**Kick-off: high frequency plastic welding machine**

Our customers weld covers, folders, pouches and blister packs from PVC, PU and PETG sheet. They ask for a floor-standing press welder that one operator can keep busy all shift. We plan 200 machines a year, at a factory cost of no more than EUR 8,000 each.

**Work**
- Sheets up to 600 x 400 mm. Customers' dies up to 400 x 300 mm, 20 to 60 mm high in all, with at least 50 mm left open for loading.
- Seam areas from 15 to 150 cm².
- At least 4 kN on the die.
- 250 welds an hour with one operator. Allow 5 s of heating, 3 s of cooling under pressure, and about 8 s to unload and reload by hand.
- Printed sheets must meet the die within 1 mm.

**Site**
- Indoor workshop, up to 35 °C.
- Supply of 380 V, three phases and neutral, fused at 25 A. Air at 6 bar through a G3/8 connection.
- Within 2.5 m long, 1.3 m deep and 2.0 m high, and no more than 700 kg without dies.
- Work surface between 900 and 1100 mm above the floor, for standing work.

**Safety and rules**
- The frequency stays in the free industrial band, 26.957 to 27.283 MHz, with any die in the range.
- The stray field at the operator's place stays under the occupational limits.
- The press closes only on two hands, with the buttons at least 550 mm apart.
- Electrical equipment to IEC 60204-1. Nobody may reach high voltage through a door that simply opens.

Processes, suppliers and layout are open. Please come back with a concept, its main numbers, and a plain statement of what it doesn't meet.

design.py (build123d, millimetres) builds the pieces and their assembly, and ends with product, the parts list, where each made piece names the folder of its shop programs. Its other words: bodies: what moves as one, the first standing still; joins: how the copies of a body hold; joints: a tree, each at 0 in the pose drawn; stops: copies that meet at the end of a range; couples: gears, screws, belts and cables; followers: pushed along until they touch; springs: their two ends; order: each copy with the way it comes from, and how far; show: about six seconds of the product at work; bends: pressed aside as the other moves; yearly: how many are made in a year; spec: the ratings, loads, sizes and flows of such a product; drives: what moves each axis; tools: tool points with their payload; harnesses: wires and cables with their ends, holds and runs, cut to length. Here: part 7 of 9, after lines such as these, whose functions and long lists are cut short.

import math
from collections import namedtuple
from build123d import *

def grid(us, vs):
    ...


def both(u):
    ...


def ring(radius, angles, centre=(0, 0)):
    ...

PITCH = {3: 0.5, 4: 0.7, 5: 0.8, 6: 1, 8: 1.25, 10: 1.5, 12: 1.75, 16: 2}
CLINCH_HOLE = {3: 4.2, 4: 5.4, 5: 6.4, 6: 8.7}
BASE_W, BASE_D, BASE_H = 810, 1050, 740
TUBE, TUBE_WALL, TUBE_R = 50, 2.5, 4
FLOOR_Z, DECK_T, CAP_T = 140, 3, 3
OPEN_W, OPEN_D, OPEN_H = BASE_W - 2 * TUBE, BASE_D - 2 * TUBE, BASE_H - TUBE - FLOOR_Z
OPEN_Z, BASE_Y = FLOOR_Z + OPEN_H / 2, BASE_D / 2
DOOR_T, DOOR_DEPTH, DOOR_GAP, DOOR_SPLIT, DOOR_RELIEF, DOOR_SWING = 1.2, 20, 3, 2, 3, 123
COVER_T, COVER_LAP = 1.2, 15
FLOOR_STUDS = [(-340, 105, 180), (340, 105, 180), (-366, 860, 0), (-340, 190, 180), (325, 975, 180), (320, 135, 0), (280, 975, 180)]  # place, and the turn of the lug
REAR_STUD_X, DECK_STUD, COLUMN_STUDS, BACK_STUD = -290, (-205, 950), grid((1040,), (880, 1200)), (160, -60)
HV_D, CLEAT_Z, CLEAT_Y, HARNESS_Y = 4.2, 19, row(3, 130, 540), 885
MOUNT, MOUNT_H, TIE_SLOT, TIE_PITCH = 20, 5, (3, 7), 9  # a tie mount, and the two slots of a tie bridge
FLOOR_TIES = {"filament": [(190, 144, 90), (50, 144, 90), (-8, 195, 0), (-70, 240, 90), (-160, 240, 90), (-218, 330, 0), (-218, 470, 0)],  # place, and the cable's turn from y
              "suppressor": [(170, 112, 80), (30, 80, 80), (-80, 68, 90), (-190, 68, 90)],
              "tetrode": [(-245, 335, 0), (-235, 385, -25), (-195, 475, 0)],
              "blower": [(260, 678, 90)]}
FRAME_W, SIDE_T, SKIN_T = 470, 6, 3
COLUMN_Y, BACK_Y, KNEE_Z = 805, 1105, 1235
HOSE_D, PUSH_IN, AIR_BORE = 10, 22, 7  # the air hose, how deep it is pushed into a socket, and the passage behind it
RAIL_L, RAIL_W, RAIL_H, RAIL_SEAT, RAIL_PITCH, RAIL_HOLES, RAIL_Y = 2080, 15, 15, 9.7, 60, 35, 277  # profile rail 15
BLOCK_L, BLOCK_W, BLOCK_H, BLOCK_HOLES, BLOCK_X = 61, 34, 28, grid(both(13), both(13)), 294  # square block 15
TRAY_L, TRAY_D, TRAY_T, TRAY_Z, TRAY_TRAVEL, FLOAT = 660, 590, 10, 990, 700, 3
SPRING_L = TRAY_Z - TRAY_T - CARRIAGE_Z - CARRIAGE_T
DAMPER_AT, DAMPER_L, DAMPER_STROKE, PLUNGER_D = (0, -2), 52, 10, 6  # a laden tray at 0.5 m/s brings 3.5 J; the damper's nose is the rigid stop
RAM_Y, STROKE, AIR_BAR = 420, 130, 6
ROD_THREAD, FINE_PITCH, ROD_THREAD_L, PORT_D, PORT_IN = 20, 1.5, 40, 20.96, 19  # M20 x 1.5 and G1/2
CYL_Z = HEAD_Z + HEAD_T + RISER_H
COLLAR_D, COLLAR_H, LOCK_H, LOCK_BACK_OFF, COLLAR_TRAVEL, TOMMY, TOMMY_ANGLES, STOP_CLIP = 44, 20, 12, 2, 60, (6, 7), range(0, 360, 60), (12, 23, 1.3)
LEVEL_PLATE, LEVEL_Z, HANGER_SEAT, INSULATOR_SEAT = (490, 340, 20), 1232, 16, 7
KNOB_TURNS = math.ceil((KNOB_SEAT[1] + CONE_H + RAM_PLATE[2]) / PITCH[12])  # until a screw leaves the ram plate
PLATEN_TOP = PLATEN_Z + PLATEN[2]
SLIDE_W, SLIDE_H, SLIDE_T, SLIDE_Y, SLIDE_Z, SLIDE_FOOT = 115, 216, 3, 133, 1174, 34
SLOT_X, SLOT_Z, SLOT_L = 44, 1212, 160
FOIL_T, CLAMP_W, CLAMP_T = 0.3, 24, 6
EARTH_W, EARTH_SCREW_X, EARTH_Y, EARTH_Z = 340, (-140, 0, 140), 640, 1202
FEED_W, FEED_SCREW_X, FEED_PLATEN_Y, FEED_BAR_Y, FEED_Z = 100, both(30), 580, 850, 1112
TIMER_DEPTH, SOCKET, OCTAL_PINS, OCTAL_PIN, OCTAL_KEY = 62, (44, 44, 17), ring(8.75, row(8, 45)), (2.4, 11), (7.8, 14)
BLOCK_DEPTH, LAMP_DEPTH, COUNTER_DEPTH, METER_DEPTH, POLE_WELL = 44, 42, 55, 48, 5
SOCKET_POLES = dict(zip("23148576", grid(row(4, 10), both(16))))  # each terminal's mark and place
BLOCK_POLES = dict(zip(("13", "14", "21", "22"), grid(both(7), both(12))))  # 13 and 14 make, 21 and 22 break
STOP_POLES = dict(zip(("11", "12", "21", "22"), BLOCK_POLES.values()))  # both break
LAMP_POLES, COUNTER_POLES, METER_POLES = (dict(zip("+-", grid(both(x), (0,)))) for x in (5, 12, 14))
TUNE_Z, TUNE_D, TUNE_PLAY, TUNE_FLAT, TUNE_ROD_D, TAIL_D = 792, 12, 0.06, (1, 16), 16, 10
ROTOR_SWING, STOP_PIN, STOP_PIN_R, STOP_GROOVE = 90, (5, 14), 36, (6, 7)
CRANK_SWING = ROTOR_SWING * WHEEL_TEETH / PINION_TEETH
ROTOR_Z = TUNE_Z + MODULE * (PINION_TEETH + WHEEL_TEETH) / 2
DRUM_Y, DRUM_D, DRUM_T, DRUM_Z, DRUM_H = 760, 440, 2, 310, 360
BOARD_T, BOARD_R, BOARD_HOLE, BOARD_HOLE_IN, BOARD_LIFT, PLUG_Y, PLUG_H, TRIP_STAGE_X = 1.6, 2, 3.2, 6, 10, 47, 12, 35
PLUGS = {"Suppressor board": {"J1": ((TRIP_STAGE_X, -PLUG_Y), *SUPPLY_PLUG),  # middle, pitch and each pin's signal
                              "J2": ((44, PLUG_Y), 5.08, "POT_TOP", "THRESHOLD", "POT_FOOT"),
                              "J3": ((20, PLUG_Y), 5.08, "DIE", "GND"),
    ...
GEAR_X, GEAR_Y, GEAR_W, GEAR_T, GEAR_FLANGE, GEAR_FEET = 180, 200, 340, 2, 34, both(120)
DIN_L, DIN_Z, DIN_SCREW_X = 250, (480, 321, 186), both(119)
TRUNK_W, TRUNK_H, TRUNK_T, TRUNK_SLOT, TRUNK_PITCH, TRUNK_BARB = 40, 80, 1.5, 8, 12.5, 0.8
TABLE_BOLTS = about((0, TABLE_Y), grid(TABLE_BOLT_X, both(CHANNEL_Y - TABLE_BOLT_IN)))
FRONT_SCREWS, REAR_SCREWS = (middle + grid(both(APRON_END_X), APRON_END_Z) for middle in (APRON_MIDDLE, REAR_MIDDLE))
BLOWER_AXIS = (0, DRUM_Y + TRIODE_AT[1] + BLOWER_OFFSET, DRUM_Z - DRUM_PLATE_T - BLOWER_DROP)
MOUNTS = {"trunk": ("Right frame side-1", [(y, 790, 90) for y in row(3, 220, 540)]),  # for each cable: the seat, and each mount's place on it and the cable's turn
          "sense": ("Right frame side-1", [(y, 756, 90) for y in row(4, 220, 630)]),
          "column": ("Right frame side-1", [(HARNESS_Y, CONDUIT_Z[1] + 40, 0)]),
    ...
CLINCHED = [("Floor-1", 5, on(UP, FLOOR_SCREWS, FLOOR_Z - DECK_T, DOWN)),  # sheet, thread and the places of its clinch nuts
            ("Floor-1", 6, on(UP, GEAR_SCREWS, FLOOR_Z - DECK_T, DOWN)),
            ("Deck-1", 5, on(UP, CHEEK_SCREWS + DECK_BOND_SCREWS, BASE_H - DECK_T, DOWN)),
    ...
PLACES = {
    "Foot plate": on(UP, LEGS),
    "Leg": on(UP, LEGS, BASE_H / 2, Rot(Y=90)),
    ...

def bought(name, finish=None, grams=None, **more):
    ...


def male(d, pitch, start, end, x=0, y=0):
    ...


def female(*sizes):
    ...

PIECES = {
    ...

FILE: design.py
    "Filament fuse": bought("fuse terminal with fuse 5 x 20, T 3.15 A 250 V, rail clip", "black plastic", 18),
    "Suppressor fuse": bought("fuse terminal with fuse 5 x 20, T 125 mA 250 V, rail clip", "black plastic", 18),
    "Terminal block": bought("double-deck terminal block, 2 x 30 ways 1.5 mm2, rail clip", "grey plastic", 330),
    "Mains terminals": bought("terminal block, 12 ways 1.5 mm2, 500 V, rail clip", "grey plastic", 75),
    "Isolator": bought("isolator operator 64 x 64, lockable", "yellow plastic", 40, threads=[male(22, 1, 0, -16)]),
    "Isolator handle": bought("isolator operator 64 x 64, lockable", "red plastic", 25),
    "Isolator block": bought("isolator switch 4P 32 A 400 V", "dark grey plastic", 160, threads=[female(22, 1, -COVER_T, -20)]),
    "Mains gland": bought("cable gland M25 x 1.5", "black plastic", 20, threads=[male(25, 1.5, 0, -8)]),
    "Gland nut": bought("gland nut M25 x 1.5", "black plastic", 4, threads=[female(25, 1.5, 0, 6)]),
    "Mains filter": bought("mains interference filter, three phases and neutral, 20 A 440 V, covered terminals", "zinc steel", 700),
    "Filter screw": bought("ISO7045 M4x8"),
    "Filter nut": bought("ISO4032 M4"),
}


# Bodies and joints
def every(*names):
    return [f"{name}-{k + 1}" for name in names for k in range(len(PLACES[name]))]


def some(name, *numbers):
    return [f"{name}-{k}" for k in numbers]


def share(k, count, *names):
    """The k-th of count equal shares of each piece's copies."""
    return [copy for name in names for n in [len(PLACES[name]) // count] for copy in every(name)[k * n:(k + 1) * n]]


def place_of(copy):
    name, _, number = copy.rpartition("-")
    return PLACES[name][int(number) - 1]


def point(copy, x=0, y=0, z=0):
    """A point of a piece, where that copy has it."""
    return [round(v, 3) for v in (place_of(copy) * Pos(x, y, z)).position]


def way(copy, x=0, y=0, z=1):
    return [round(b - a, 3) for a, b in zip(point(copy), point(copy, x, y, z))]


PLUS_X, PLUS_Y, PLUS_Z, MINUS_X, MINUS_Y, MINUS_Z = [1, 0, 0], [0, 1, 0], [0, 0, 1], [-1, 0, 0], [0, -1, 0], [0, 0, -1]
DOORS, SIDES = ("Front door", "Front latch door", "Side door", "Side latch door"), ("right", "left")
EARTHING, ON_FLOOR = ("Earth stud", "Stud nut"), slice(5, 5 + len(FLOOR_STUDS))
BODIES, JOINTS, STOPS, SPRINGS, FOLLOWERS = {"frame": ["Deck-1"]}, [], [], [], []


def joint(name, kind, parent, copies, centre, axis, **more):
    BODIES[name] = copies
    JOINTS.append({"name": name, "type": kind, "on": parent, "moves": name, "at": list(centre), "axis": axis, **more})


def stop(name, value, *between):
    STOPS.append({"joint": name, "at": value, "between": list(between)})


joint("ram", "slide", "frame",
      every("Piston rod", "Rod nut", "Ram", "Ram plate", "Ram screw", "Guide rod", "Guide bolt", "Stop rod", "Stop rod nut", "Stop clip", "Pivot cone",
            "Levelling plate", "Hanger washer", "Hanger screw", "Shield pan", "Insulator", "Insulator screw", "Platen", "Platen screw", "Earth arm", "Arm screw", "Arm nut", "Slide bolt",
            "Wing nut", "Earth nut") + share(0, 2, "Earth clamp", "Earth screw", "Feed clamp", "Feed bolt"),
      (0, RAM_Y, CYL_Z), MINUS_Z, range=[0, STROKE])
stop("ram", 0, "Piston rod-1", "Cylinder-1")
stop("ram", STROKE, "Stop collar-1", "Head plate-1")
SPRINGS.append({"copy": "Earth strip-1", "from": ["frame", [0, COLUMN_Y, EARTH_Z - CLAMP_W / 2]], "to": ["ram", [0, EARTH_Y - CLAMP_W / 2, LEVEL_Z]]})
SPRINGS.append({"copy": "Feed strip-1", "from": ["frame", [0, FEED_BAR_Y + CLAMP_W / 2, FEED_Z]], "to": ["ram", [0, FEED_PLATEN_Y - CLAMP_W / 2, PLATEN_TOP]]})
joint("earth slide", "slide", "ram", every("Earth slide", "Earth loop", "Loop bar", "Loop screw"), (0, SLIDE_Y, SLOT_Z), MINUS_Z, range=[0, SLOT_L], holds_by=["Slide bolt-1", "Earth slide-1"])
for end in (0, SLOT_L):
    stop("earth slide", end, "Earth slide-1", "Slide bolt-1")
for k, screw in enumerate(every("Levelling screw"), 1):
    joint(f"levelling {k}", "screw", "ram", [screw, f"Levelling knob-{k}"], point(screw), PLUS_Z, pitch=PITCH[12], range=[0, 360 * KNOB_TURNS], after={"ram": STROKE}, comes_out=True)
for k, (rod, collar, lock) in enumerate(zip(every("Stop rod"), every("Stop collar"), every("Lock collar")), 1):
    backed_off, lowest = -360 * LOCK_BACK_OFF / FINE_PITCH, 360 * COLLAR_TRAVEL / FINE_PITCH
    joint(f"depth stop {k}", "screw", "ram", [collar], point(collar), MINUS_Z, pitch=FINE_PITCH, range=[0, lowest], after={f"depth lock {k}": backed_off}, holds_by=[lock, collar])
    joint(f"depth lock {k}", "screw", "ram", [lock], point(lock), MINUS_Z, pitch=FINE_PITCH, range=[backed_off, lowest], after={f"depth stop {k}": lowest})
    stop(f"depth stop {k}", lowest, collar, rod)
    stop(f"depth lock {k}", backed_off, lock, f"Stop clip-{k}")
    stop(f"depth lock {k}", lowest, lock, collar)

for k, side in enumerate(SIDES):
    carriage, slide = f"Carriage-{k + 1}", f"{side} tray"
    joint(slide, "slide", "frame", share(k, 2, "Carriage", "Pin bush", "Carriage bumper", "Runner block", "Block screw"), point(carriage), way(carriage, -1, 0, 0), range=[0, TRAY_TRAVEL])
    stop(slide, 0, carriage, f"Tray buffer-{k + 3}")
    stop(slide, TRAY_TRAVEL, carriage, f"Tray buffer-{k + 1}")
    for n, travel in ((k + 1, [0, DAMPER_STROKE]), (k + 3, [-DAMPER_STROKE, 0])):
        plunger = f"Buffer plunger-{n}"
        joint(f"buffer {n}", "slide", "frame", [plunger], point(plunger), way(plunger, z=-1), range=travel)
        FOLLOWERS.append({"joint": f"buffer {n}", "between": [plunger, carriage], "toward": -1})
    joint(f"{side} float", "slide", slide, share(k, 2, "Tray", "Tray pin", "Buffer sheet"), point(f"Tray-{k + 1}"), MINUS_Z, range=[0, FLOAT], after={slide: TRAY_TRAVEL})
    stop(f"{side} float", 0, f"Tray pin-{4 * k + 1}", carriage)
    stop(f"{side} float", FLOAT, f"Tray-{k + 1}", "Anvil-1")
    SPRINGS += [{"copy": spring, "from": [slide, point(spring)], "to": [f"{side} float", point(spring, z=SPRING_L)]} for spring in share(k, 2, "Tray spring")]

joint("tuning", "hinge", "frame", [*every("Crank", "Crank knob", "Tuning rod", "Tuning pinion", "Pinion pin"), "Set screw-1"], (0, 0, TUNE_Z), PLUS_Y, range=list(both(CRANK_SWING)), holds_by=["Wave washer-1", "Crank-1"])
joint("rotor", "hinge", "frame", [*every("Tuning wheel", "Wheel pin", "Rotor shaft", "Rotor vane", "Rotor spacer", "Rotor sleeve", "Rotor nut"), "Wheel set screw-1"], (0, 0, ROTOR_Z), PLUS_Y, range=list(both(ROTOR_SWING)))
for end in both(CRANK_SWING):
    stop("tuning", end, "Wheel pin-1", "Front cheek-1")
joint("blower", "hinge", "frame", ["Blower wheel-1"], BLOWER_AXIS, PLUS_X)
joint("fan", "hinge", "frame", ["Fan wheel-1"], point("Fan wheel-1"), PLUS_Y)

for k, name in enumerate(("front", "side")):
    plain, latched, handle, lip = f"{DOORS[2 * k]}-1", f"{DOORS[2 * k + 1]}-1", f"Latch handle-{k + 1}", f"Door lip-{k + 1}"
    earths = [[f"{piece}-{2 * k + n}" for piece in EARTHING] for n in (1, 2)]
    joint(f"{name} door", "hinge", "frame", [plain, lip, *earths[0]], point(f"Door pivot-{2 * k + 1}"), MINUS_Z, range=[0, DOOR_SWING], after={f"{name} latch": 90, f"{name} latch door": 45})
    joint(f"{name} latch door", "hinge", "frame", [latched, *earths[1], *share(k, 2, "Latch case", "Latch screw")], point(f"Door pivot-{2 * k + 2}"), PLUS_Z, range=[0, DOOR_SWING], after={f"{name} latch": 90})
    joint(f"{name} latch", "hinge", f"{name} latch door", [handle, *share(k, 2, "Latch cam", "Cam screw")], point(handle), way(handle), range=[0, 90])
    stop(f"{name} door", 0, lip, f"Mullion-{k + 1}")
    stop(f"{name} latch door", 0, latched, lip)

for name, piece, kind, travel in (("start", "Start cap", "slide", [0, 4]), ("raise", "Raise cap", "slide", [0, 4]), ("stop", "Mushroom", "slide", [0, 4]),
                                  ("selector", "Selector knob", "hinge", [-90, 0]), ("timer", "Timer dial", "hinge", [-135, 135]), ("isolator", "Isolator handle", "hinge", [-90, 0])):
    for k, copy in enumerate(every(piece), 1):
        joint(f"{name} {k}", kind, "frame", [copy], point(copy), way(copy, z=-1), range=travel)


def joined(how, first, *others):
    return [[first, other, how] for other in others]


def paired(how, firsts, seconds):
    return [[a, b, how] for a, b in zip(firsts, seconds)]


def nuts_in(sheet):
    """The copies of the clinch nuts that a sheet carries."""
    return [nut for size in CLINCH_HOLE for nut, owner in zip(every(f"Clinch nut M{size}"), [name for name, d, places in CLINCHED if d == size for place in places]) if owner == sheet]


FRAME_PLATES = every("Throat plate", "Head plate", "Head rib", "Panel frame", "Back plate", "Roof")
BEARERS = dict(zip(every("Floor bearer", "Deck bearer"), [some("Crush tube", *numbers) for numbers in ((1, 3), (2, 4), (5, 6, 7, 8), (9, 10, 11, 12))]))
RAIL_DEVICES = [every("Warm-up timer", "Two-hand relay", "Safety relay", "Power supply", "Motor fuse", "Filament fuse", "Suppressor fuse", "Control breaker", "Main breaker"),
                every("Relay", "Guided relay", "Contactor"), every("Terminal block", "Mains terminals")]
MOUNT_OF = dict(zip(every("Tie mount"), [cable for cable, (seat, spots, *face) in MOUNTS.items() for spot in spots]))

# Steel is MIG welded, aluminium TIG welded and studs by capacitor discharge; glue is varnish on the windings, silicone on the duct and tape under sheets, plates and tie mounts
JOINS = [
    *paired("weld", every("Leg") * 2, every("Foot plate", "Leg cap")),
    *[j for name, legs in (("Front rail", (1, 3)), ("Left rail", (1, 2)), ("Rear rail", (2, 4)), ("Right rail", (3, 4))) for rail in every(name) for j in joined("weld", rail, *some("Leg", *legs))],
    *[j for bearer in every("Floor bearer") for j in joined("weld", bearer, "Left rail-1", "Right rail-1", "Floor-1")],
    *[j for bearer in every("Deck bearer") for j in joined("weld", bearer, "Front rail-2", "Rear rail-2", "Deck-1")],
    *joined("weld", "Floor-1", *share(0, 2, "Front rail", "Left rail", "Rear rail", "Right rail")),
    *joined("weld", "Deck-1", *share(1, 2, "Front rail", "Left rail", "Rear rail", "Right rail")),
    *[j for bearer, tubes in BEARERS.items() for j in joined("weld", bearer, *tubes)],
    *paired("weld", every("Earth stud"), every(*DOORS, "Right panel") + ["Floor-1" if abs(x) < OPEN_W / 2 else "Left rail-1" for x, y, turn in FLOOR_STUDS]
            + every("Deck", *["Left frame side"] * len(COLUMN_STUDS), "Rear panel", "Back cover", "Inlet plate") + ["Core foot-2", "Floor-1", "Left frame side-1"]),
    *joined("weld", "Control panel-1", "Panel stud-1"),
    *paired("weld", every("Return stud", "Chassis stud"), every("Floor", "Floor", "Right frame side", "Suppressor chassis")),
    *joined("weld", "Deck-1", *every("Cleat stud")),
    *joined("weld", "Mullion-1", *every("Front rail")),
    *joined("weld", "Mullion-2", *every("Left rail")),
    *paired("weld", every(*DOORS[::2]), every("Door lip")),
    *joined("weld", "Left frame side-1", *FRAME_PLATES, "Pedestal hood-1", "Foot bar-1", "Hood end-1"),
    *joined("weld", "Right frame side-1", *FRAME_PLATES, "Pedestal hood-1", "Foot bar-2", "Hood end-2", "Harness conduit-1"),
    *joined("weld", "Head plate-1", *every("Head rib", "Throat plate")),
    *joined("weld", "Pedestal hood-1", *every("Pedestal front", "Hood end", "Throat plate", "Foot bar", "Anvil rib")),
    *[j for k, channel in enumerate(every("Table channel")) for j in joined("weld", channel, *every("Cross plate", "Table end"), every("Front bracket", "Rear bracket")[k], *share(k, 2, "Corner lug"))],
    *joined("weld", "Table channel-2", *every("Table stay")),
    *joined("weld", "Drum-1", "Drum floor-1", "Drum flange-1"),
    *joined("weld", "Drum door-1", "Door flange-1"),
    *joined("weld", "Hat-1", "Hat skirt-1"),
    *paired("crimp", every("Rivet nut"), [rail for k in (1, 2) for name in ("Front rail", "Left rail") for rail in some(name, k, k)] + ["Deck bearer-2"]),
    *paired("crimp", every("Catch rivet nut"), [rail for k in (1, 2) for name in ("Front rail", "Left rail") for rail in some(name, k) * 4]),
    *paired("crimp", every("Panel rivet nut"), every("Rear rail") * 4 + every("Right rail") * 6),
    *paired("crimp", every("Table rivet nut"), every("Pedestal hood") * len(TABLE_BOLTS)),
    *[[nut, sheet, "press"] for sheet in sorted({sheet for sheet, d, places in CLINCHED}) for nut in nuts_in(sheet)],  # the sheet flows into each nut's undercut
    *paired("press", some("Bush housing", 1, 1, 2, 2) * 2, every("Guide bush", "Rod scraper")),
    *joined("clamp", "Cylinder-1", *every("Stroke sensor")),  # it slides along the tie rod when its clip is slackened
    *[j for k, carriage in enumerate(every("Carriage")) for j in joined("press", carriage, *share(k, 2, "Pin bush"))],
    *paired("snap", every("Stop clip", "Duct lid", "Upright lid"), every("Stop rod", "Wire duct", "Upright duct")),
    *paired("press", every("Tuning bush", "Pinion pin", "Wheel pin"), every("Pedestal front", "Tuning pinion", "Tuning wheel")),
    *paired("press", every("Suppressor tube", "Top cap", "Timer", "Meter cover", "Counter pane"), every("Suppressor socket", "Suppressor tube", "Timer socket", "Meter", "Counter")),  # plugged or clipped in by hand
    *paired("snap", every("Harness grommet", "Lid grommet", "Grid grommet", "Lead grommet", "Side grommet", "Box grommet", "Plate grommet", "Window grommet"),
            every("Deck", "Drum lid", "Drum lid", "Drum lid", "Deck", "Left frame side", "Right frame side", "Button box", "Gear plate") + ["Cross plate-2"]),
    *joined("press", "Filament transformer-1", *every("Terminal boot")),
    *joined("press", "Harness conduit-1", *every("Conduit bush")),
    *paired("glue", every("Tray"), every("Buffer sheet")),
    *joined("glue", "Sensitivity plate-1", "Deck-1"),
    *joined("glue", "Air duct-1", "Drum floor-1"),
    *[[mount, MOUNTS[cable][0], "glue"] for mount, cable in MOUNT_OF.items()],
    *joined("glue", "Core-1", "Yoke-1", *every("Coil former")),
    *paired("glue", every("Coil former", "Primary coil", "Coil barrier", "Choke former"), every("Primary coil", "Coil barrier", "Secondary coil", "Choke coil")),
    *paired("clamp", every("Timer frame", "Counter", "Head rail"), every("Timer", "Control panel", "Head terminals")),
    *[j for rail, devices in zip(every("DIN rail"), RAIL_DEVICES) for j in joined("clamp", rail, *devices)],
]


# Order of assembly
def listed(what):
    return what if isinstance(what, list) else every(what) if what in PLACES else [what]


def put(what, side=None, travel=60):
    return [{"put": listed(what), **({"from": side, "travel": travel} if side else {})}]


def steer(what, *path):
    return [{"put": listed(what), "path": [list(move) for move in path]}]


def fit(*names, travel=30):
    """Each copy comes along its own axis; those that point the same way go in together."""
    steps = []
    for what in names:
        ways = {}
        for copy in listed(what):
            ways.setdefault(tuple(way(copy)), []).append(copy)
        steps += [step for side, copies in ways.items() for step in put(copies, list(side), travel)]
    return steps


def group(name, *steps):
    return [{"group": name, "steps": sum(steps, [])}]


def nutted(sheet, side, travel=60):
    """A sheet goes in with its clinch nuts, if it has any, already pressed in."""
    nuts = nuts_in(sheet)
    return group(sheet.lower(), put(sheet), fit(nuts)) + put(f"@{sheet.lower()}", side, travel) if nuts else put(sheet, side, travel)


def singly(*names, travel=30):
    return fit(*every(*names), travel=travel)


def behind_door(copy):
    """From the open right or rear side, along the inside of the doors."""
    lift = [18 * v for v in way(copy, z=-1 if copy.startswith("Latch cam") else 1)]
    x, y, z = (a + b for a, b in zip(point(copy), lift))
    inward, along = ((0, TUBE + 17 - y, 0), (BASE_W, 0, 0)) if y < TUBE else ((TUBE + 17 - BASE_W / 2 - x, 0, 0), (0, BASE_D, 0))
    return steer(copy, lift, inward, (0, 0, OPEN_Z - z), along)


def slid_on(block):
    """A runner block goes onto its rail from the nearer end."""
    x = point(block)[0]
    side = math.copysign(1, x)
    return steer(block, (side * (RAIL_L + BLOCK_L + 6) / 2 - x, 0, 0), (0, 0, 25), (-side * 60, 0, 0), (0, 0, 100))


def mounts(*cables):
    return [mount for cable in cables for mount, owner in MOUNT_OF.items() if owner == cable]


def earth_point(k):
    return fit(*[f"{piece}-{k}" for piece in EARTHING])


def button_box(k):
    operators = [share(k, 3, *pair) for pair in (("Start button", "Start cap"), ("Raise button", "Raise cap"), ("Emergency stop", "Mushroom"))]
    return fit(*operators, some("Contact block", k + 1, k + 4), f"Stop contact block-{k + 1}")


ORDER = sum([
    put("Leg-1"), put("Front rail", PLUS_X), put("Leg-3", PLUS_X), put(every("Left rail", "Right rail"), PLUS_Y), put(some("Leg", 2, 4), PLUS_Y), put("Rear rail", PLUS_Y),
    put("Foot plate", MINUS_Z), fit("Leg cap"), *[group(f"bearer {k}", put(bearer), fit(tubes, travel=60)) for k, (bearer, tubes) in enumerate(BEARERS.items(), 1)],
    put("@bearer 1", MINUS_Z), put("@bearer 2", MINUS_Z), nutted("Floor-1", PLUS_Z, 650), fit(every("Earth stud")[ON_FLOOR], some("Return stud", 1, 2)), earth_point(20), put("@bearer 3", PLUS_Z), put("@bearer 4", PLUS_Z),
    nutted("Deck-1", PLUS_Z), fit("Mullion", travel=60), earth_point(13),
    *[behind_door(nut) for nut in every("Rivet nut")[:8]], steer("Rivet nut-9", (0, 0, -60), (BASE_W, 0, 0)),
    singly("Catch rivet nut"), fit("Panel rivet nut", "Coil rivet nut"),
    group("tuning rod", put("Tuning rod"), fit("Tuning pinion", "Pinion pin", travel=50)), group("right side", put("Right frame side"), put("Harness conduit", MINUS_X), fit("Return stud-3")),
    fit("Harness grommet", some("Trunk gland", 1, 2), some("Wall nut", 1, 2), mounts("tunnel"), travel=60), steer(mounts("deck", "bearer", "door"), (0, 0, -100), (BASE_W, 0, 0)),
    group("C-frame", put("Left frame side"), fit(some("Earth stud", 14, 15, 21)), *[nutted(plate, PLUS_X, 480) for plate in FRAME_PLATES], put("@right side", PLUS_X), put("Foot bar", MINUS_Z),
          put("Pedestal hood", MINUS_Y, BACK_Y), fit("Pedestal front"), put("Hood end", PLUS_Y, 80), put("Anvil rib", PLUS_Z), steer("Table rivet nut", (0, 0, 140), (FRAME_W, 0, 0)),
          *[steer(f"Side grommet-{k}", (-x, 0, 0), (0, 0, -120)) for k, x in enumerate(both(40), 1)],
          steer(some("Stud nut", 14, 15), (60, 0, 0), (0, 150, 0)), fit("Stud nut-21", travel=60),
          steer("@tuning rod", (0, 36, 0), (0, 0, -120)), fit("Tuning bush", travel=40), fit("Dial plate", "Dial screw", "Wave washer-1", "Crank", "Set screw-1", "Crank knob"),
          steer(some("Trunk gland", 3, 4), (0, 40, 0), (-150, 0, -300), (0, 500, 0)), steer("Air elbow-2", (0, -40, 0), (0, 0, 120), (0, -500, 0)),
          steer(mounts("column"), (-100, 0, 0), (0, 0, -100), (0, 300, 0)), steer(mounts("head trunk"), (-100, 0, 0), (0, 0, 100)),
          fit("Pedestal gland", "Conduit bush", "Air elbow-1", some("Wall nut", 3, 4, 5, 6), mounts("head", "loop", "bulkhead")),
          steer(mounts("trunk", "sense"), (-30, 0, 0), (0, 0, -120)), put(mounts("box"), MINUS_Z, 140)),
    put("@C-frame", PLUS_Z), fit("Frame bolt", travel=80),
    group("table frame", put("Table channel-1"), put("Cross plate", PLUS_Y), put("Table channel-2", PLUS_Y), put("Table end-1", PLUS_X), put("Table end-2", MINUS_X),
          fit("Corner lug", "Front bracket", "Rear bracket"), put("Table stay", MINUS_Z), fit("Rear apron", every("Apron screw")[len(FRONT_SCREWS):], *[share(k, 4, "Tray buffer", "Buffer plunger") for k in range(4)], "Buffer nut", "Magnet mount", "Tray magnet", "Tray sensor", "Sensor nut", "Window grommet", travel=36)),
    fit("Lead grommet", "Sensitivity plate", mounts("table")), put("Sensitivity pot", MINUS_Z), fit("Pot nut"),
    steer("Throat liner", (0, -230, 0), (FRAME_W, 0, 0)), steer("Liner screw", (0, -230, 0), (FRAME_W, 0, 0)), steer(every("Stud nut")[ON_FLOOR], (0, 0, 60), (BASE_W, 0, 0)),
    *[steer(name, (0, 0, -100), (BASE_W, 0, 0)) for name in ("Cleat stud", "Lead cleat")],

    *[group(f"coil {k}", put(f"Coil former-{k}"), fit(f"Primary coil-{k}", f"Coil barrier-{k}", f"Secondary coil-{k}", travel=170)) for k in (1, 2, 3)],
    *[group(f"clamp {k}", put(f"Core clamp-{k}"), fit(*[some(name, 3 - k, 5 - k) for name in ("Rectifier standoff", "Rectifier bolt")])) for k in (1, 2)],
    group("transformer", put("Core"), *[put(f"@coil {k}", PLUS_Z, 170) for k in (1, 2, 3)], fit("Yoke"),
          *[put(f"Core foot-{k}", side) + put(f"@clamp {k}", side) + put(some("Tie rod nut", 3 - k, 5 - k), side) for k, side in enumerate((PLUS_Y, MINUS_Y), 1)],
          earth_point(19), fit("Core sleeve", "Core washer", "Core bolt", travel=120), fit("Core nut", "Terminal strip-2", "Strip screw", travel=60), fit("Tie rod", travel=300),
          fit(share(1, 2, "Tie rod nut"), "Rectifier board", share(1, 2, "Rectifier bolt"), "Diode", "Diode screw", "Rectifier bus", "Pole screw", mounts("rectifier"))),
    put("@transformer", PLUS_X, 620), fit("Transformer bolt", travel=75), *[steer(every("Transformer nut")[k::2], (0, 0, 20), (0, y, 0), (BASE_W, 0, 0)) for k, y in enumerate(both(45))],
    group("suppressor", put("Suppressor chassis"), fit(nuts_in("Suppressor chassis-1"), "Chassis stud", "Return nut-4", "Suppressor socket", "Suppressor transformer", "Terminal strip-1", "Suppressor screw", every("Board spacer")[:6], "Suppressor board",
                                                       every("Board screw")[:6], "Suppressor tube", "Top cap")),
    group("filament supply", put("Filament transformer"), fit(some("Filament lug", 3, 4), some("Filament nut", 3, 4, 5, 6), "Terminal boot")),
    put("@suppressor", MINUS_Y, 240), put(every("Filter capacitor", "Bleeder", "Damping resistor", "Minus resistor", "Airflow switch"), PLUS_X, 250), put("@filament supply", PLUS_Y, 600), put("Grid leak", PLUS_Y, 450),
    steer("Floor screw", (0, 0, 420), (BASE_W, 0, 0)), steer("Capacitor nut", (0, 0, 30), (BASE_W, 0, 0)),
    steer(some("Return nut", 1, 2), (0, 0, 420), (BASE_W, 0, 0)),

    group("hat", put("Hat"), put("Hat skirt", MINUS_Z), fit("Blocking capacitor", "Anode standoff", "Output capacitor", "Output bolt-1", share(0, 2, "Anode bolt"), "Anode plate", share(1, 2, "Anode bolt"))),
    *[group(f"choke {k}", put(f"Choke former-{k}"), fit(f"Choke coil-{k}", travel=90), fit(f"Choke terminal-{k}")) for k in (1, 2, 3)],
    *[group(f"bypass {k}", put(f"Bypass capacitor-{k}"), fit(f"Terminal bolt-{k + 2}")) for k in (1, 2)],

    group("lid", put("Drum lid"), fit(nuts_in("Drum lid-1")), *[put(hung, MINUS_Z) for hung in ("@choke 1", "@choke 2", "@bypass 1", "Cathode strap")],
          fit("Disc capacitor", "Hanging bolt", some("Choke bolt", 1, 2), "Filament nut-7", some("Terminal bolt", 1, 2), "Lid grommet", "Grid grommet", mounts("lid")), put("Grid coil", MINUS_Z), fit("Grid bolt")),
    group("blower", put(every("Blower", "Blower wheel")), fit("Pressure tap"), steer("Tap nut", (-15, 0, 0), (0, 0, 60))),
    group("drum door", put("Drum door"), put("Door flange", MINUS_X)),
    group("oscillator", put("Drum floor"), fit(nuts_in("Drum floor-1"), "Drum", nuts_in("Drum-1")), nutted("Drum flange-1", PLUS_Z), put("@drum door", MINUS_X), fit("Drum door screw", "Drum post"),
          put("Drum leg", MINUS_Z), fit("Tank post", "Hat prop", travel=370), fit("Tank washer-1", "Tank bolt-1", share(0, 2, "Prop bolt")),
          put("@blower", MINUS_Z, 180), *[steer(share(k, 2, "Blower screw"), (0, 0, -16), (x, 0, 0)) for k, x in enumerate(both(DRUM_D / 2))],
          fit("Air duct", travel=370), put("@hat", PLUS_Z, 330), fit("Tank washer-2", "Tank bolt-2", share(1, 2, "Prop bolt")),
          fit("Triode", "Triode screw", travel=200), put("@lid", PLUS_Z, 100), fit("Lid bolt", "Seam screw", "Door seam screw"), fit("Grid screw", some("Filament lug", 1, 2), some("Filament nut", 1, 2), travel=100), fit("Drum grille", "Grille screw")),
    put("@oscillator", PLUS_Y, 560), fit("Leg bolt"),
    group("column liner", put("Column liner"), fit(nuts_in("Column liner-1"))), steer("@column liner", (0, 0, 110), (0, 320, 0)),
    steer("Return sheet", (0, -40, 0), (0, 0, 150), (FRAME_W, 0, 0)), steer("Sill screw", (0, 0, 30), (0, 320, 0)),
    steer("Output strap", (0, 0, 310), (0, 270, 0)), steer("Bond strap", (0, 0, 170), (0, 270, 0)),
    steer("Output bolt-2", (0, 0, 350), (0, 270, 0)), steer("Strap screw", (0, 0, 170), (0, 270, 0)),
    group("rear stator", put("Stator vane-4"), fit(some("Stator screw", 3, 4), travel=80),
          *[put(part, PLUS_Y, 90) for k, vane in enumerate((*some("Stator vane", 5, 6), "Input bar"), 4) for part in (share(k, 8, "Stator spacer"), vane)], fit(share(7, 8, "Stator spacer"), travel=90)),
    group("tuning wheel", put("Tuning wheel"), fit("Wheel pin")),
    group("tuner", put("Front cheek"), fit("Rotor shaft", share(0, 8, "Stator spacer"), travel=170),
          fit("Wave washer-2"), put("@tuning wheel", MINUS_Y), fit("Wheel set screw-1", travel=50), put("Feed bar", PLUS_Y, 240), fit("Feed post", "Feed post bolt-1"),
          *[fit(f"Rotor vane-{k}", spacer, share(k, 8, "Stator spacer"), f"Stator vane-{k}", travel=140) for k, spacer in enumerate((*some("Rotor spacer", 1, 2), "Rotor sleeve"), 1)],
          fit(some("Stator screw", 1, 2), some("Stator nut", 1, 2), "Rotor vane-4", "Rotor spacer-3", "Rotor vane-5", "Rotor spacer-4", "Rotor vane-6", "Rotor nut", travel=90),
          put("@rear stator", PLUS_Z, 260), put("Rear cheek", PLUS_Y, 80), fit(some("Stator nut", 3, 4))),
    steer("@tuner", (0, 13, 0), (0, 0, 7), (0, 17, 0), (0, 0, 140), (0, 320, 0)), steer("Cheek screw", (0, 0, 200), (0, 320, 0)), fit("Feed post bolt-2"),
    fit(some("Lap bolt", 1, 2), travel=90), steer(some("Lap nut", 1, 2), (0, -12, 0), (70, 0, 0), (0, 120, 0)),
    steer("Matching coil", (0, 0, 20), (25, 0, 0), (0, 15, 0), (0, 0, 80), (0, 125, 0)), steer("Coil bolt", (0, 0, 50), (40, 0, 0), (0, 0, 50), (0, 120, 0)),
    steer(some("Lap bolt", 3, 4), (0, 0, 30), (0, 120, 0)), steer(some("Lap nut", 3, 4), (0, 0, -20), (-80, 0, 0), (0, 120, 0)),
    *[steer(part, (-50, 0, 0), (0, 160, 0)) for part in ("@choke 3", "@bypass 2", "Return nut-3")], fit("Sense bolt", "Choke bolt-3"),

    *[group(f"guide {k + 1}", put(housing), fit(*[share(k, 2, name) for name in ("Guide bush", "Rod scraper", "Grease nipple")], travel=60)) for k, housing in enumerate(every("Bush housing"))],
    steer("@guide 1", (0, 0, 30), (60, 0, 0), (0, 0, 350)), steer("@guide 2", (0, 0, 30), (-60, 0, 0), (0, 0, 350)), steer("Housing screw", (0, 0, 130), (0, -320, 0)),
    fit("Solenoid valve", "Valve screw", "Pressure switch", "Exhaust switch", "Air unit", "Air unit screw", travel=60), steer("Pressure switch screw", (0, -100, 0), (0, 0, 220)), fit("Cylinder riser", travel=400),
    group("cylinder", put(every("Cylinder", "Piston rod")), fit("Check valve", "Flow control", "Stroke sensor")), put("@cylinder", PLUS_Z, 400), fit("Cylinder screw", travel=80), put("Rod nut", MINUS_Z), put("Ram", MINUS_Z),
    group("ram plate", put("Ram plate"), fit("Guide rod", "Guide bolt", "Stop rod", "Stop rod nut", *[share(k, 6, "Levelling screw", "Levelling knob") for k in range(6)], travel=60)),
    steer("@ram plate", (0, 0, -280), (0, -620, 0)), fit("Ram screw", travel=40), fit("Stop collar", "Lock collar", travel=50), put("Stop clip", MINUS_Y, 30),
    steer("@table frame", (0, 0, 140), (0, -760, 0)), *[steer(every("Table bolt")[k::2], (0, 0, 30), (0, -y, 0), (0, 0, 180), (0, -700, 0)) for k, y in enumerate(both(35))],
    fit("Anvil", "Anvil screw", travel=120), fit("Return screw"), fit("Guide rail", "Rail screw", travel=120),
    *[slid_on(block) for block in every("Runner block")],
    group("levelling plate", put("Levelling plate"), put("Shield pan", MINUS_Z), put(every("Insulator")[:4], MINUS_Z), fit("Insulator screw", travel=40),
          fit("Earth arm", travel=60), fit("Arm screw", "Arm nut")),
    put("Pivot cone", MINUS_Z), steer("@levelling plate", (0, 0, -10), (0, -700, 0)),
    group("hanger", put("Hanger screw"), *[put(washer, PLUS_Z, 90) for washer in every("Hanger washer")]), steer("@hanger", (0, 0, -170), (0, -700, 0)),
    group("platen", put("Platen"), fit("Insulator-5"), fit("Platen screw-5", travel=60), fit("Feed strip", "Feed clamp-1", share(0, 2, "Feed bolt"))),
    steer("@platen", (0, -80, 0), (0, 0, -50), (0, -640, 0)), fit(every("Platen screw")[:4], travel=60),
    *[steer(part, (0, 0, 60), (0, 300, 0)) for part in ("Feed clamp-2", share(1, 2, "Feed bolt"))], steer("Feed nut", (0, 0, -20), (-120, 0, 0), (0, 300, 0)),
    put("Earth strip", PLUS_X, 520), put("Earth clamp", PLUS_X, 520), singly("Earth screw", travel=18),
    singly("Earth nut", travel=40),
    group("earth slide", put("Earth slide"), put("Earth loop", MINUS_Z), put("Loop bar", PLUS_X, 130), fit("Loop screw")),
    steer("@earth slide", (0, -80, 0)), fit("Slide bolt", "Wing nut", travel=20),
    *[group(f"carriage {k + 1}", put(carriage), fit(share(k, 2, "Pin bush", "Carriage bumper"))) + put(f"@carriage {k + 1}", PLUS_Z) for k, carriage in enumerate(every("Carriage"))],
    fit("Block screw", "Tray spring", "Tray", travel=60), put("Tray pin", MINUS_Z, 40), fit("Buffer sheet"),
    fit("Front apron", every("Apron screw")[:len(FRONT_SCREWS)]), put("Button shelf", MINUS_Y), fit("Shelf screw", "Button box", "Box grommet", "Box screw", "Box nut", travel=40),
    put("Cable tie", PLUS_Z),
    *[group(f"buttons {k + 1}", put(f"Button box lid-{k + 1}"), button_box(k)) + put(f"@buttons {k + 1}", PLUS_Z) for k in (0, 1)], fit("Box lid screw", travel=50),

    group("panel", put("Control panel"), fit("Panel stud", "Stud nut-22", nuts_in("Control panel-1"), mounts("panel"), "Timer frame", "Timer screw"), fit(*[share(k, 4, "Timer", "Timer dial") for k in range(4)], every("Meter", "Meter mask", "Meter cover"), "Meter nut", "Meter pole nut",
          every("Counter", "Counter drums", "Counter pane"), "Green lamp", "Amber lamp", "Red lamp", "Lamp nut",
          *[share(k, 3, "Selector", "Selector knob") for k in range(3)], some("Contact block", 7, 8, 9), travel=90), button_box(2), put("Timer socket", PLUS_Y)),
    group("head terminals", put("Head rail"), put("Head terminals", PLUS_Z, DIN_L)), steer("@head terminals", (-60, 0, 0), (0, -70, 0), (0, 0, -30), (0, -150, 0)),
    steer("Head rail screw", (-60, 0, 0), (0, 0, 300)),
    put("@panel", MINUS_Y, 100), fit("Panel screw"),
    *[put(copy, way(copy, 0, 1, 0)) for copy in every("Door catch", "Door switch")], singly("Catch screw", "Door washer"), fit("End plug"),
    group("switchgear", put("Gear plate"), fit(nuts_in("Gear plate-1"), mounts("feed", "riser", "minus", "signals"), "Plate grommet", "DIN rail", "Earth bar", every("Gear screw")[:8], every("Board spacer")[6:], "Overload board", every("Board screw")[6:]),
          *[put(devices, PLUS_X, 320) for devices in RAIL_DEVICES], fit("Wire duct", "Upright duct", every("Gear screw")[8:], travel=120)),
    put("@switchgear", PLUS_X, 420), fit("Gear plate bolt", travel=12), fit("Gear head bolt", travel=17), fit(mounts("motors", "fan", "airflow")),
    *[steer(lids, (0, -48, 0), (420, 0, 0)) for lids in ("Duct lid", "Upright lid")],
    *[group(door, put(door), earth_point(k), *[put(f"Door lip-{k // 2 + 1}", way(f"{door}-1", z=-1))] * (k % 2)) + put(f"@{door}", way(f"{door}-1"), 40) for k, door in enumerate(DOORS, 1)],
    *[fit(share(k, 2, "Latch case", "Latch handle")) for k in (0, 1)], *[behind_door(copy) for copy in every("Door pivot", "Latch screw", "Latch cam", "Cam screw")],
    group("inlet plate", put("Inlet plate"), earth_point(18), fit(every("Isolator", "Isolator handle")), put("Isolator block", MINUS_X), fit("Mains gland", "Gland nut", "Mains filter", "Filter screw", "Filter nut")),
    put("@inlet plate", PLUS_X, 80), group("right panel", put("Right panel"), earth_point(5)), put("@right panel", PLUS_X),
    group("rear panel", put("Rear panel"), earth_point(16), put(every("Cabinet fan", "Fan wheel"), MINUS_Y), fit("Fan screw")), put("@rear panel", PLUS_Y, 130),
    group("back cover", put("Back cover"), earth_point(17)), put("@back cover", PLUS_Y),
    fit("Hatch", "Hand hole cover", "Cover screw", "Cabinet screw"),
], [])


# Wiring
# Supplies
#   380 V, three phases, 14 A: cord, mains filter, isolator, breaker Q1, main contactor K1, press contactor K8, weld contactor K2, terminal strip, the three primary coils in star
#   5.4 kV DC, 1.4 A: secondary coils, six diodes, filter capacitor with its two bleeders, behind the damping resistor; plus by the anode choke to the triode,
#     minus by the overload board and meter to earth, and by the minus resistor, which keeps it under 70 V if that way opens
#   220 V, 3.3 A: breaker Q2 to the power supply G; by fuse F1 to cabinet fan and blower (M3, M4), which run on until the isolator is opened;
#     by K1, fuse F2 and relay K9 to the filament transformer (M2); by K1 and fuse F3 to the arc suppressor (M1)
#   12.6 V, 32 A: filament transformer to the triode's two studs; one is earthed by the cathode strap, the other has a bypass capacitor
#   24 V DC, 2.5 A: G to the tray sensors and, by the power switch S10 (POWER), to the safety relay; by that (SAFE) to K1, the other relays and power lamp H1; 0 V is earthed at the overload board
#   24 V DC from SAFE by the break contacts of the red buttons S4 to S6 (RESET) to both boards, valve and timers: any of them raises the ram and resets a trip
#   6.3 V and 250 V: the suppressor's transformer to its tube and board
#   27.12 MHz, about 4.5 kW into the work: hat, output capacitor, output strap, input bar with the matching coil, rear stator, rotor, front stator, feed bar, feed strip, platen;
#     back by tray, anvil, return sheet and column liner to the matching coil and the bond straps
#   Grid: ring, grid coil and capacitor to the lid; its direct current by the first choke and the grid leak to earth
#   Air, 6 bar: air unit, solenoid valve; port 4 by the pressure switch and flow control to the cap end, port 2 by the check valve to the rod end, which the exhaust switch watches
#   Earth: cord to earth bar, and from there to mains filter, inlet plate, power supply, the four 220 V cables and a floor stud; a lead from each door, each panel and the transformer's core
#     to a stud on the cabinet, from the C-frame to the deck, and from back cover and control panel to the C-frame
# Inputs and outputs; X are the 24 V terminals in the cabinet, M the mains terminals and H the terminals in the head, each followed by its cable's sign
#   Safety relay KS, which drops all three contactors, the filament and the valve: four door switches and emergency stops S7 to S9
#     in two channels, STOP and HALT; it is reset only by the panel's red button S6 (REARM), and only if K1 has opened
#   Tray relay K3, which feeds the two-hand relay: either tray sensor (red cables), TRAY
#   Two-hand relay KH: green button S1 (left box) with S2 (right box) or with S3 on the panel, LEFT and RIGHT; it starts only if K2, K4, K7 and K8 have all opened (OPEN)
#   Press relay K4, which passes HOLD on to the valve at DOWN: picked up by KH alone (PICK), once the ram has been up (TOP) for the time of T4; it then holds as long as HOLD is live
#   Closed relay K7: DOWN by the pressure switch (FULL) and the exhaust switch (LOW), which makes under 0.3 bar, when the piston has come to rest on dies of any height;
#     it keeps HOLD live until the cooling timer T3 opens, which S12 bridges for die setting, so a loss of air ends the cycle
#   Timers, fed by K7 at TIME: T1 waits, T2 feeds WELD, T3 cools
#   Filament relay K9 and warm-up timer KT: airflow switch (SAFE to AIR)
#   Ready relay K5: KT, overload board A1 (WARM to CHAIN), suppressor board A2 (to CLEAR), high frequency switch S11, S12 at automatic (ARM);
#     it picks up only with the ram up, so that no switch or reset starts a weld on shut dies
#   Press contactor K8: TIME by K5; it closes without load, and opens with the press or a trip even if K2 sticks
#   Weld relay K6: WELD; it passes K8's feed on to K2, whose own contact feeds lamp H2 and counter P2 at HF
#   Lamps H3 and H4: the break contacts of the overload board (OVER) and arc suppressor (ARC); meter P1: the anode current's return (METER)
#   Arc suppressor: the feed bar by the third choke and a screened lead, and the potentiometer in the deck
# Each net is a chain of terminals, so that none takes more than two wires, in a twin ferrule; a terminal without a mark has that of its net
PHASES = (1, 2, 3)
POWER_NETS = {f"L{k}_{source}": f"{source}:{2 * k} {load}:{2 * k - 1}" for source, load in (("Q1", "K1"), ("K1", "K8"), ("K8", "K2")) for k in PHASES}
MAINS_NETS = {"L": "G:L Q2:2 K1:13 F1:1", "MOTORS": "F1:2 M3:L M4:L", "HEATERS": "K1:14 F3:1 F2:1", "FUSED": "F2:2 K9:11", "FILAMENT": "K9:14 M2:L", "SUPPRESSOR": "F3:2 M1:L",
              "N": "G:N Q2:4 M4 M3 M2 M1", "PE": "G:PE bar:4, bar:5 M4 M3 M2 M1"}
CONTROL_NETS = {"24V": "KS:13 G:+1, G:+2 K2:13 XB XS XU", "SAFE": "K3:11 KS:14 K1:A1 XT XL XA", "POWER": "KS:A1 XB",
                "0V": "KT:A2 KH:A2 KS:A2 G:-1 K3:A2 K5:A2 K6:A2 K4:A2 K7:A2 K9:A2 K2:A2 K8:A2 K1:A2, G:-2 XT XS XU A1/J1:GND A2/J1:GND",
                **{f"{channel}{k}": chain for channel, n in (("STOP", 1), ("HALT", 2)) for k, chain in enumerate((f"KS:S{n}1 XD", "XD XL", "XL XR", "XR XB", f"XB KS:S{n}2"), 1)},
                "MIRROR": "KS:S33 K1:21", "REARM1": "K1:22 XB", "REARM2": "KS:S34 XB", "LEFT1": "KH:T11 XL", "LEFT2": "KH:T12 XL", "RIGHT1": "KH:T21 XB XR", "RIGHT2": "KH:T22 XB XR",
                "OPEN1": "KH:Y1 K8:21", "OPEN2": "K8:22 K2:21", "OPEN3": "K2:22 K7:31", "OPEN4": "K7:32 K4:31", "OPEN5": "K4:32 KH:Y2", "TRAY": "XU XS K3:A1", "HANDS": "K3:14 KH:A1",
                "RAISE1": "XL XR", "RAISE2": "XR XB", "RESET": "A2/J1:+24V A1/J1:+24V XB KH:13 K7:13 KH:23", "HOLD": "K4:13 KH:14 K4:23 XT", "PICK": "KH:24 XT", "START": "XT K4:A1 K4:24",
                "DOWN": "XT K4:14 K7:23", "LOW": "XT K7:A1", "SHUT": "K7:14 XT", "TIME": "K7:24 K5:11 XT", "AIR": "XA KT:15 K9:A1 KT:A1", "WARM": "KT:18 A1/J1:CHAIN_IN",
                "CHAIN": "A1/J1:CHAIN_OUT A2/J1:CHAIN_IN", "CLEAR": "A2/J1:CHAIN_OUT XT", "OVER": "A1/J1:LAMP XB", "ARC": "A2/J1:LAMP XT", "ARM": "XT K5:21", "READY": "XT K5:A1 K5:24",
                "PRESS": "K5:14 K6:11 K8:A1", "WELD": "XT K6:A1", "FIRE": "K6:14 K2:A1", "HF": "K2:14 XT", "METER1": "A1/J3:METER XB", "METER2": "A1/J3:GND XB"}
PANEL_NETS = {"STOP4": "HB S9:21", "STOP5": "HB S9:22", "HALT4": "HB S9:11", "HALT5": "HB S9:12", "24V": "HB S10:13", "POWER": "HB S10:14", "REARM1": "HB S6:13", "REARM2": "HB S6:14",
              "RAISE2": "HB S6:21", "RESET": "HB S6:22", "RIGHT1": "HB S3:13", "RIGHT2": "HB S3:14", "CLEAR": "HT S11:13", "HF_ON": "S11:14 S12:13", "ARM": "HT S12:14 T4:1", "READY": "HT T4:3",
              "TOP": "HC T4:7", "START": "HT T4:6", "SHUT": "HT S12:21 T3:8", "HOLD": "HT S12:22 T3:5", "PICK": "HT T4:8", "TIME": "T1:7 HT T1:8", "WAITED": "T2:7 T1:6 T2:8", "WELD": "HT T2:5",
              "WELDED": "T2:6 T3:7", "SAFE": "HC HT H1:+", "HF": "HT P2:+ H2:+", "OVER": "HB H3:+", "ARC": "HT H4:+", "METER1": "HB P1:-", "METER2": "HB P1:+",
              "0V": "HV HT T4:2 T3:2 T2:2 T1:2 H1:- H2:- H3:- P2:- H4:-", "DOWN": "HT HV HP", "FULL": "HP HE", "LOW": "HE HT"}
BOX_POLES = "S{stop}:21 S{stop}:22 S{stop}:11 S{stop}:12 S{start}:13 S{start}:14 S{lift}:21 S{lift}:22"  # in the order of a box's ways
LINE_AMPS, CONTROL_AMPS, ANODE_AMPS, FILAMENT_AMPS = 14, 3.3, 1.4, 32
AMPS = {"24V": 2, "SAFE": 2, "0V": 2, "RESET": 1.4, "METER1": ANODE_AMPS, "METER2": ANODE_AMPS, "PE": 0, "MOTORS": 0.9, "FILAMENT": 2.1, "SUPPRESSOR": 0.1}
NET_COLOURS = {"PE": "green-yellow", "0V": "blue-white", "N": "light blue", "N_CORD": "light blue", "N_FILTER": "light blue", "N_ISOLATOR": "light blue"}  # IEC 60204-1
DIN_47100 = "white brown green yellow grey pink blue red black violet grey-pink red-blue white-green brown-green white-yellow".split()
MAINS_CORES, SENSOR_CORES, M8_CORES = ("brown", "blue", "green-yellow"), ("brown", "blue", "black"), ("brown", "white", "blue", "black")
LANES = {"control": (0, 16), "mains": (2, 27), "power": (0, 62), "feed": (-10, 44), "motors": (-6, 56),  # in a level duct: aside from its middle, and off the plate
         "B": (1, 30), "T": (-10, 32), "L": (5, 44), "R": (-3, 44), "S": (-10, 54), "D": (6, 60), "A": (12, 14)}
DROPS = {"B": (2, 41), "T": (2, 73), "L": (-14.5, 8.4), "R": (-7.5, 8.4), "S": (12, 57), "D": (-12, 57)}  # the same in the left upright duct
STRIP_Z = 190  # where the sheaths end in that duct
TAGS = {**{f"T{k}": (copy, SOCKET_POLES, -TIMER_DEPTH - SOCKET[2]) for k, copy in enumerate(every("Timer socket"), 1)},  # copy, terminals and where its back lies
        **{f"S{k}": (copy, BLOCK_POLES, BLOCK_DEPTH) for k, copy in zip((1, 2, 3, 4, 5, 6, 10, 11, 12), every("Contact block"))},
        **{f"S{k}": (copy, STOP_POLES, BLOCK_DEPTH) for k, copy in enumerate(every("Stop contact block"), 7)},
        **{f"H{k}": (copy, LAMP_POLES, -LAMP_DEPTH) for k, copy in enumerate(("Green lamp-1", "Amber lamp-1", "Red lamp-1", "Amber lamp-2"), 1)},
        "P2": ("Counter-1", COUNTER_POLES, -COUNTER_DEPTH)}

# The ends of a harness have a name, and their pins an address; its holds have neither
Node = namedtuple("Node", "spot entry name pins", defaults=("", {}))


def pairs(things):
    things = list(things)
    return list(zip(things, things[1:]))


def spot(step):
    return tuple(round(v, 2) for v in (step.spot if isinstance(step, Node) else step))


def bundle(count, d):
    return round(1.2 * d * math.sqrt(count), 1)


def moved(step, x=0, y=0, z=0):
    return tuple(a + b for a, b in zip(spot(step), (x, y, z)))


def heading(a, b):
    return [round((v - u) / math.dist(a, b), 3) for u, v in zip(a, b)]


def on_plate(x, y, depth):
    return GEAR_X + x, GEAR_Y - depth, FLOOR_Z + y


def end(tag, copy, by, seat, out, ways=1, **more):
    """A plug, or the terminal of one wire; seat and out are in the piece's own frame."""
    entry = {"on": copy, "by": by, "at": point(copy, *seat), "out": way(copy, *out), **more}
    return Node(entry["at"], entry, tag, {tag: "1", **{f"{tag}:{k + 1}": str(k + 1) for k in range(ways)}})


def ends(tag, copy, by, seats, out, **more):
    """Terminals side by side, whose wires leave as one bundle."""
    middle = [sum(vs) / len(vs) for vs in zip(*seats.values())]
    node = end(f"{tag} {'/'.join(sorted(seats))}", copy, by, middle, out, pins={mark: point(copy, *seat) for mark, seat in seats.items()}, **more)
    return node._replace(pins={f"{tag}:{mark}": mark for mark in seats})


def eye(screw, d, out, tag=None, **more):
    """A ring terminal under a screw's head or a nut; its wire leaves toward out."""
    node = end(tag or screw, screw, f"ring M{d}", (0, 0, 0), PLUS_Z, row=way(screw), **more)
    return node._replace(entry={**node.entry, "out": heading((0, 0, 0), out)})


def lug(copy, stud, **more):
    node = end(copy, copy, "ring M6", (0, 22, 3.5), PLUS_Y, drawn=copy, **more)
    return node._replace(entry={**node.entry, "on": stud})


def earth_lug(k):
    """A toothed ring, which is crimped to its lead and bites into the stud's flange."""
    return eye(f"Stud nut-{k}", 6, way(f"Stud nut-{k}", *PLUS_Y))


def board_plug(board, ref, **more):
    (x, y), pitch, *signals = PLUGS[board][ref]
    tag = f"A{every('Overload board', 'Suppressor board').index(f'{board}-1') + 1}/{ref}"
    return Node(point(f"{board}-1", x, y, BOARD_T + PLUG_H), {"board": f"{board}-1", "ref": ref, **more}, tag, {f"{tag}:{signal}": str(k) for k, signal in enumerate(signals, 1)})


def loose_end(name, by, place, along, **more):
    """Where a sheath ends, or wires are spliced."""
    return Node(place, {"by": by, "at": list(spot(place)), "along": along, **more}, name, {name: "1", f"{name}:1": "1"})


def held(place, along, **how):
    return Node(place, {**how, "at": list(spot(place)), "along": along})


def ties(cable, d, aside=0, **more):
    return [held(point(mount, aside, 0, MOUNT_H + d / 2), way(mount, *PLUS_Y), tie=mount, **more) for mount in mounts(cable)]


def floor_ties(cable, d):
    return [held((x, y, FLOOR_Z + d / 2), heading((0, 0, 0), (*ring(1, [turn + 90])[0], 0)), tie="Floor-1") for x, y, turn in FLOOR_TIES[cable]]


def post_tie(post, radius, angle, z):
    return held(point(post, *ring(radius, [angle])[0], z), PLUS_Z, tie=post)


def gripped(copy, z=12, **more):
    return held(point(copy, z=z), way(copy), by=copy, **more)


def laid(*steps, **more):
    """A run that finds its own bends: a number is the free length to the next end or hold, and two holds without one have it taut between them."""
    via = [steps[0]]
    for last, step in pairs(steps):
        via += [round(math.dist(last.spot, step.spot), 1), step] if isinstance(last, Node) and isinstance(step, Node) else [step]
    return [{"via": via, **more}]


def duct_round(spots):
    """The duct that holds most of a way, if one does."""
    bits = [(math.dist(a, b) / 10, [u + (v - u) * (k + 0.5) / 10 for u, v in zip(a, b)]) for a, b in pairs(spots) for k in range(10)]
    for duct, (x, y, z), half in DUCTS:
        inside = sum(bit for bit, (u, v, w) in bits if abs(u - x) < half[0] and 0 < y - v < TRUNK_H and abs(w - z) < half[1])
        if inside > 0.6 * sum(bit for bit, middle in bits):
            return {"in": duct}
    return {}


def dressed(*ways, **more):
    """Runs that are bent by hand from corner to corner. Ways that meet go on as one bundle, with a breakout where they part."""
    nodes = {spot(step): step for steps in ways for step in steps if isinstance(step, Node)}
    spots, near, runs = {spot(step) for steps in ways for step in steps}, {}, []
    for a, b in dict.fromkeys(pair for steps in ways for pair in pairs(map(spot, steps))):
        for p, q in pairs(sorted((p for p in spots if math.dist(a, p) + math.dist(p, b) < math.dist(a, b) + 1e-5), key=lambda p: math.dist(a, p))):
            near.setdefault(p, set()).add(q)
            near.setdefault(q, set()).add(p)
    for p, others in near.items():
        if len(others) > 2 and p not in nodes:
            nodes[p] = held(p, heading(*max(grid(sorted(others), sorted(others)), key=lambda two: math.dist(heading(p, two[0]), heading(p, two[1])))))
    for first in nodes:
        for second in sorted(near[first]):
            chain = [first, second]
            while chain[-1] not in nodes:
                chain.append(min(near[chain[-1]] - {chain[-2]}))
            if first < chain[-1]:
                corners = [q for p, q, r in zip(chain, chain[1:], chain[2:]) if heading(p, q) != heading(q, r)]
                runs.append({"via": [nodes[first], 0, *corners, nodes[chain[-1]]], "dressed": True, **(duct_round(chain) or more)})
    return runs


def chains(nets):
    """Each net with the addresses of a chain."""
    return [(net, [name if ":" in name else f"{name}:{net}" for name in chain.split()]) for net, text in nets.items() for chain in text.split(",")]


def addresses(nets):
    return [address for net, chain in chains(nets) for address in chain]


def wired(nets, mm2, colour, amps=0.5):
    return [(net, a, b, f"{mm2} mm2 {NET_COLOURS.get(net, colour)}", AMPS.get(net, amps)) for net, chain in chains(nets) for a, b in pairs(chain)]


def cable(kind, first, last, nets, colours=DIN_47100, amps=0.5, **more):
    """Its sheath runs from first to last, and each core on to the two terminals of its net."""
    return {"kind": kind, **more, "from": first.name, "to": last.name, "cores": [(net, *chain, colour, AMPS.get(net, amps)) for (net, chain), colour in zip(chains(nets), colours)]}


def harness(name, after, runs, wires=(), cables=()):
    nodes = {spot(step): step for run in runs for step in run["via"] if isinstance(step, Node)}
    holds = [place for place, node in nodes.items() if not node.name]
    names = {place: node.name or f"h{holds.index(place) + 1}" for place, node in nodes.items()}
    pins = {address: (node, pin) for node in nodes.values() for address, pin in node.pins.items()}
    listed_wires, listed_cables, bared = [], [], []

    def add_wire(net, a, b, size, amps):
        at_ends = [address.split(":")[1] if address in pins and "board" in pins[address][0].entry else net for address in (a, b)]
        listed_wires.append([">".join(dict.fromkeys(at_ends)), *[f"{pins[end][0].name}.{pins[end][1]}" if end in pins else end for end in (a, b)], size, amps])

    def core_pin(sheath_end, address, net, size, amps):
        if pins[address][0].name == sheath_end:
            return pins[address][1]
        bared.append(sheath_end)
        add_wire(net, f"{sheath_end}.{bared.count(sheath_end)}", address, size, amps)
        return str(bared.count(sheath_end))

    for wire in wires:
        add_wire(*wire)
    for entry in cables:
        mm2 = entry["kind"].split()[0].split("x")[-1]
        cores = [[net, *[core_pin(entry[side], address, net, f"{mm2} mm2 {colour}", amps) for side, address in (("from", a), ("to", b))], colour, amps] for net, a, b, colour, amps in entry.get("cores", ())]
        listed_cables.append({**entry, "cores": cores} if cores else entry)
    parts = {"ends": {node.name: node.entry for node in nodes.values() if node.name}, "holds": {names[place]: nodes[place].entry for place in holds},
             "runs": [{**run, "via": [names[spot(step)] if isinstance(step, Node) else list(spot(step)) if isinstance(step, (tuple, list)) else step for step in run["via"]]} for run in runs],
             "wires": listed_wires, "cables": listed_cables}
    return {"name": name, "after": after, **{key: part for key, part in parts.items() if part}}


def bent_wire(name, after, net, size, amps, *steps):
    return harness(name, after, dressed(steps), [(net, steps[0].name, steps[-1].name, size, amps)])


def bond(name, after, k, other, *between):
    """Between the lugs of two earth studs."""
    first, last = earth_lug(k), earth_lug(other)
    return harness(f"{name} bond", after, laid(first, *between, last), [("PE", first.name, last.name, "6 mm2 green-yellow flex", 0)])


def hv_cable(first, last, net, amps, colour="red"):
    return {"kind": f"1x1 {colour} silicone high voltage cable", "d": HV_D, "from": first.name, "to": last.name, "cores": [(net, first.name, last.name, colour, amps)]}


def hv_lead(name, after, net, amps, *steps, colour="red"):
    """Rated for 20 kV."""
    return harness(name, after, laid(*steps), cables=[hv_cable(steps[0], steps[-1], net, amps, colour)])


def port(copy, seat, out, depth=PUSH_IN):
    """A socket, whose mouth is at seat; the hose is pushed to its bottom."""
    return end(copy, copy, "fitting", [a - depth * b for a, b in zip(seat, out)], out)


def hose(name, after, kind, *steps):
    return harness(name, after, laid(*steps), cables=[{"kind": kind, "d": int(kind.split()[-1].split("x")[0]), "from": steps[0].name, "to": steps[-1].name}])
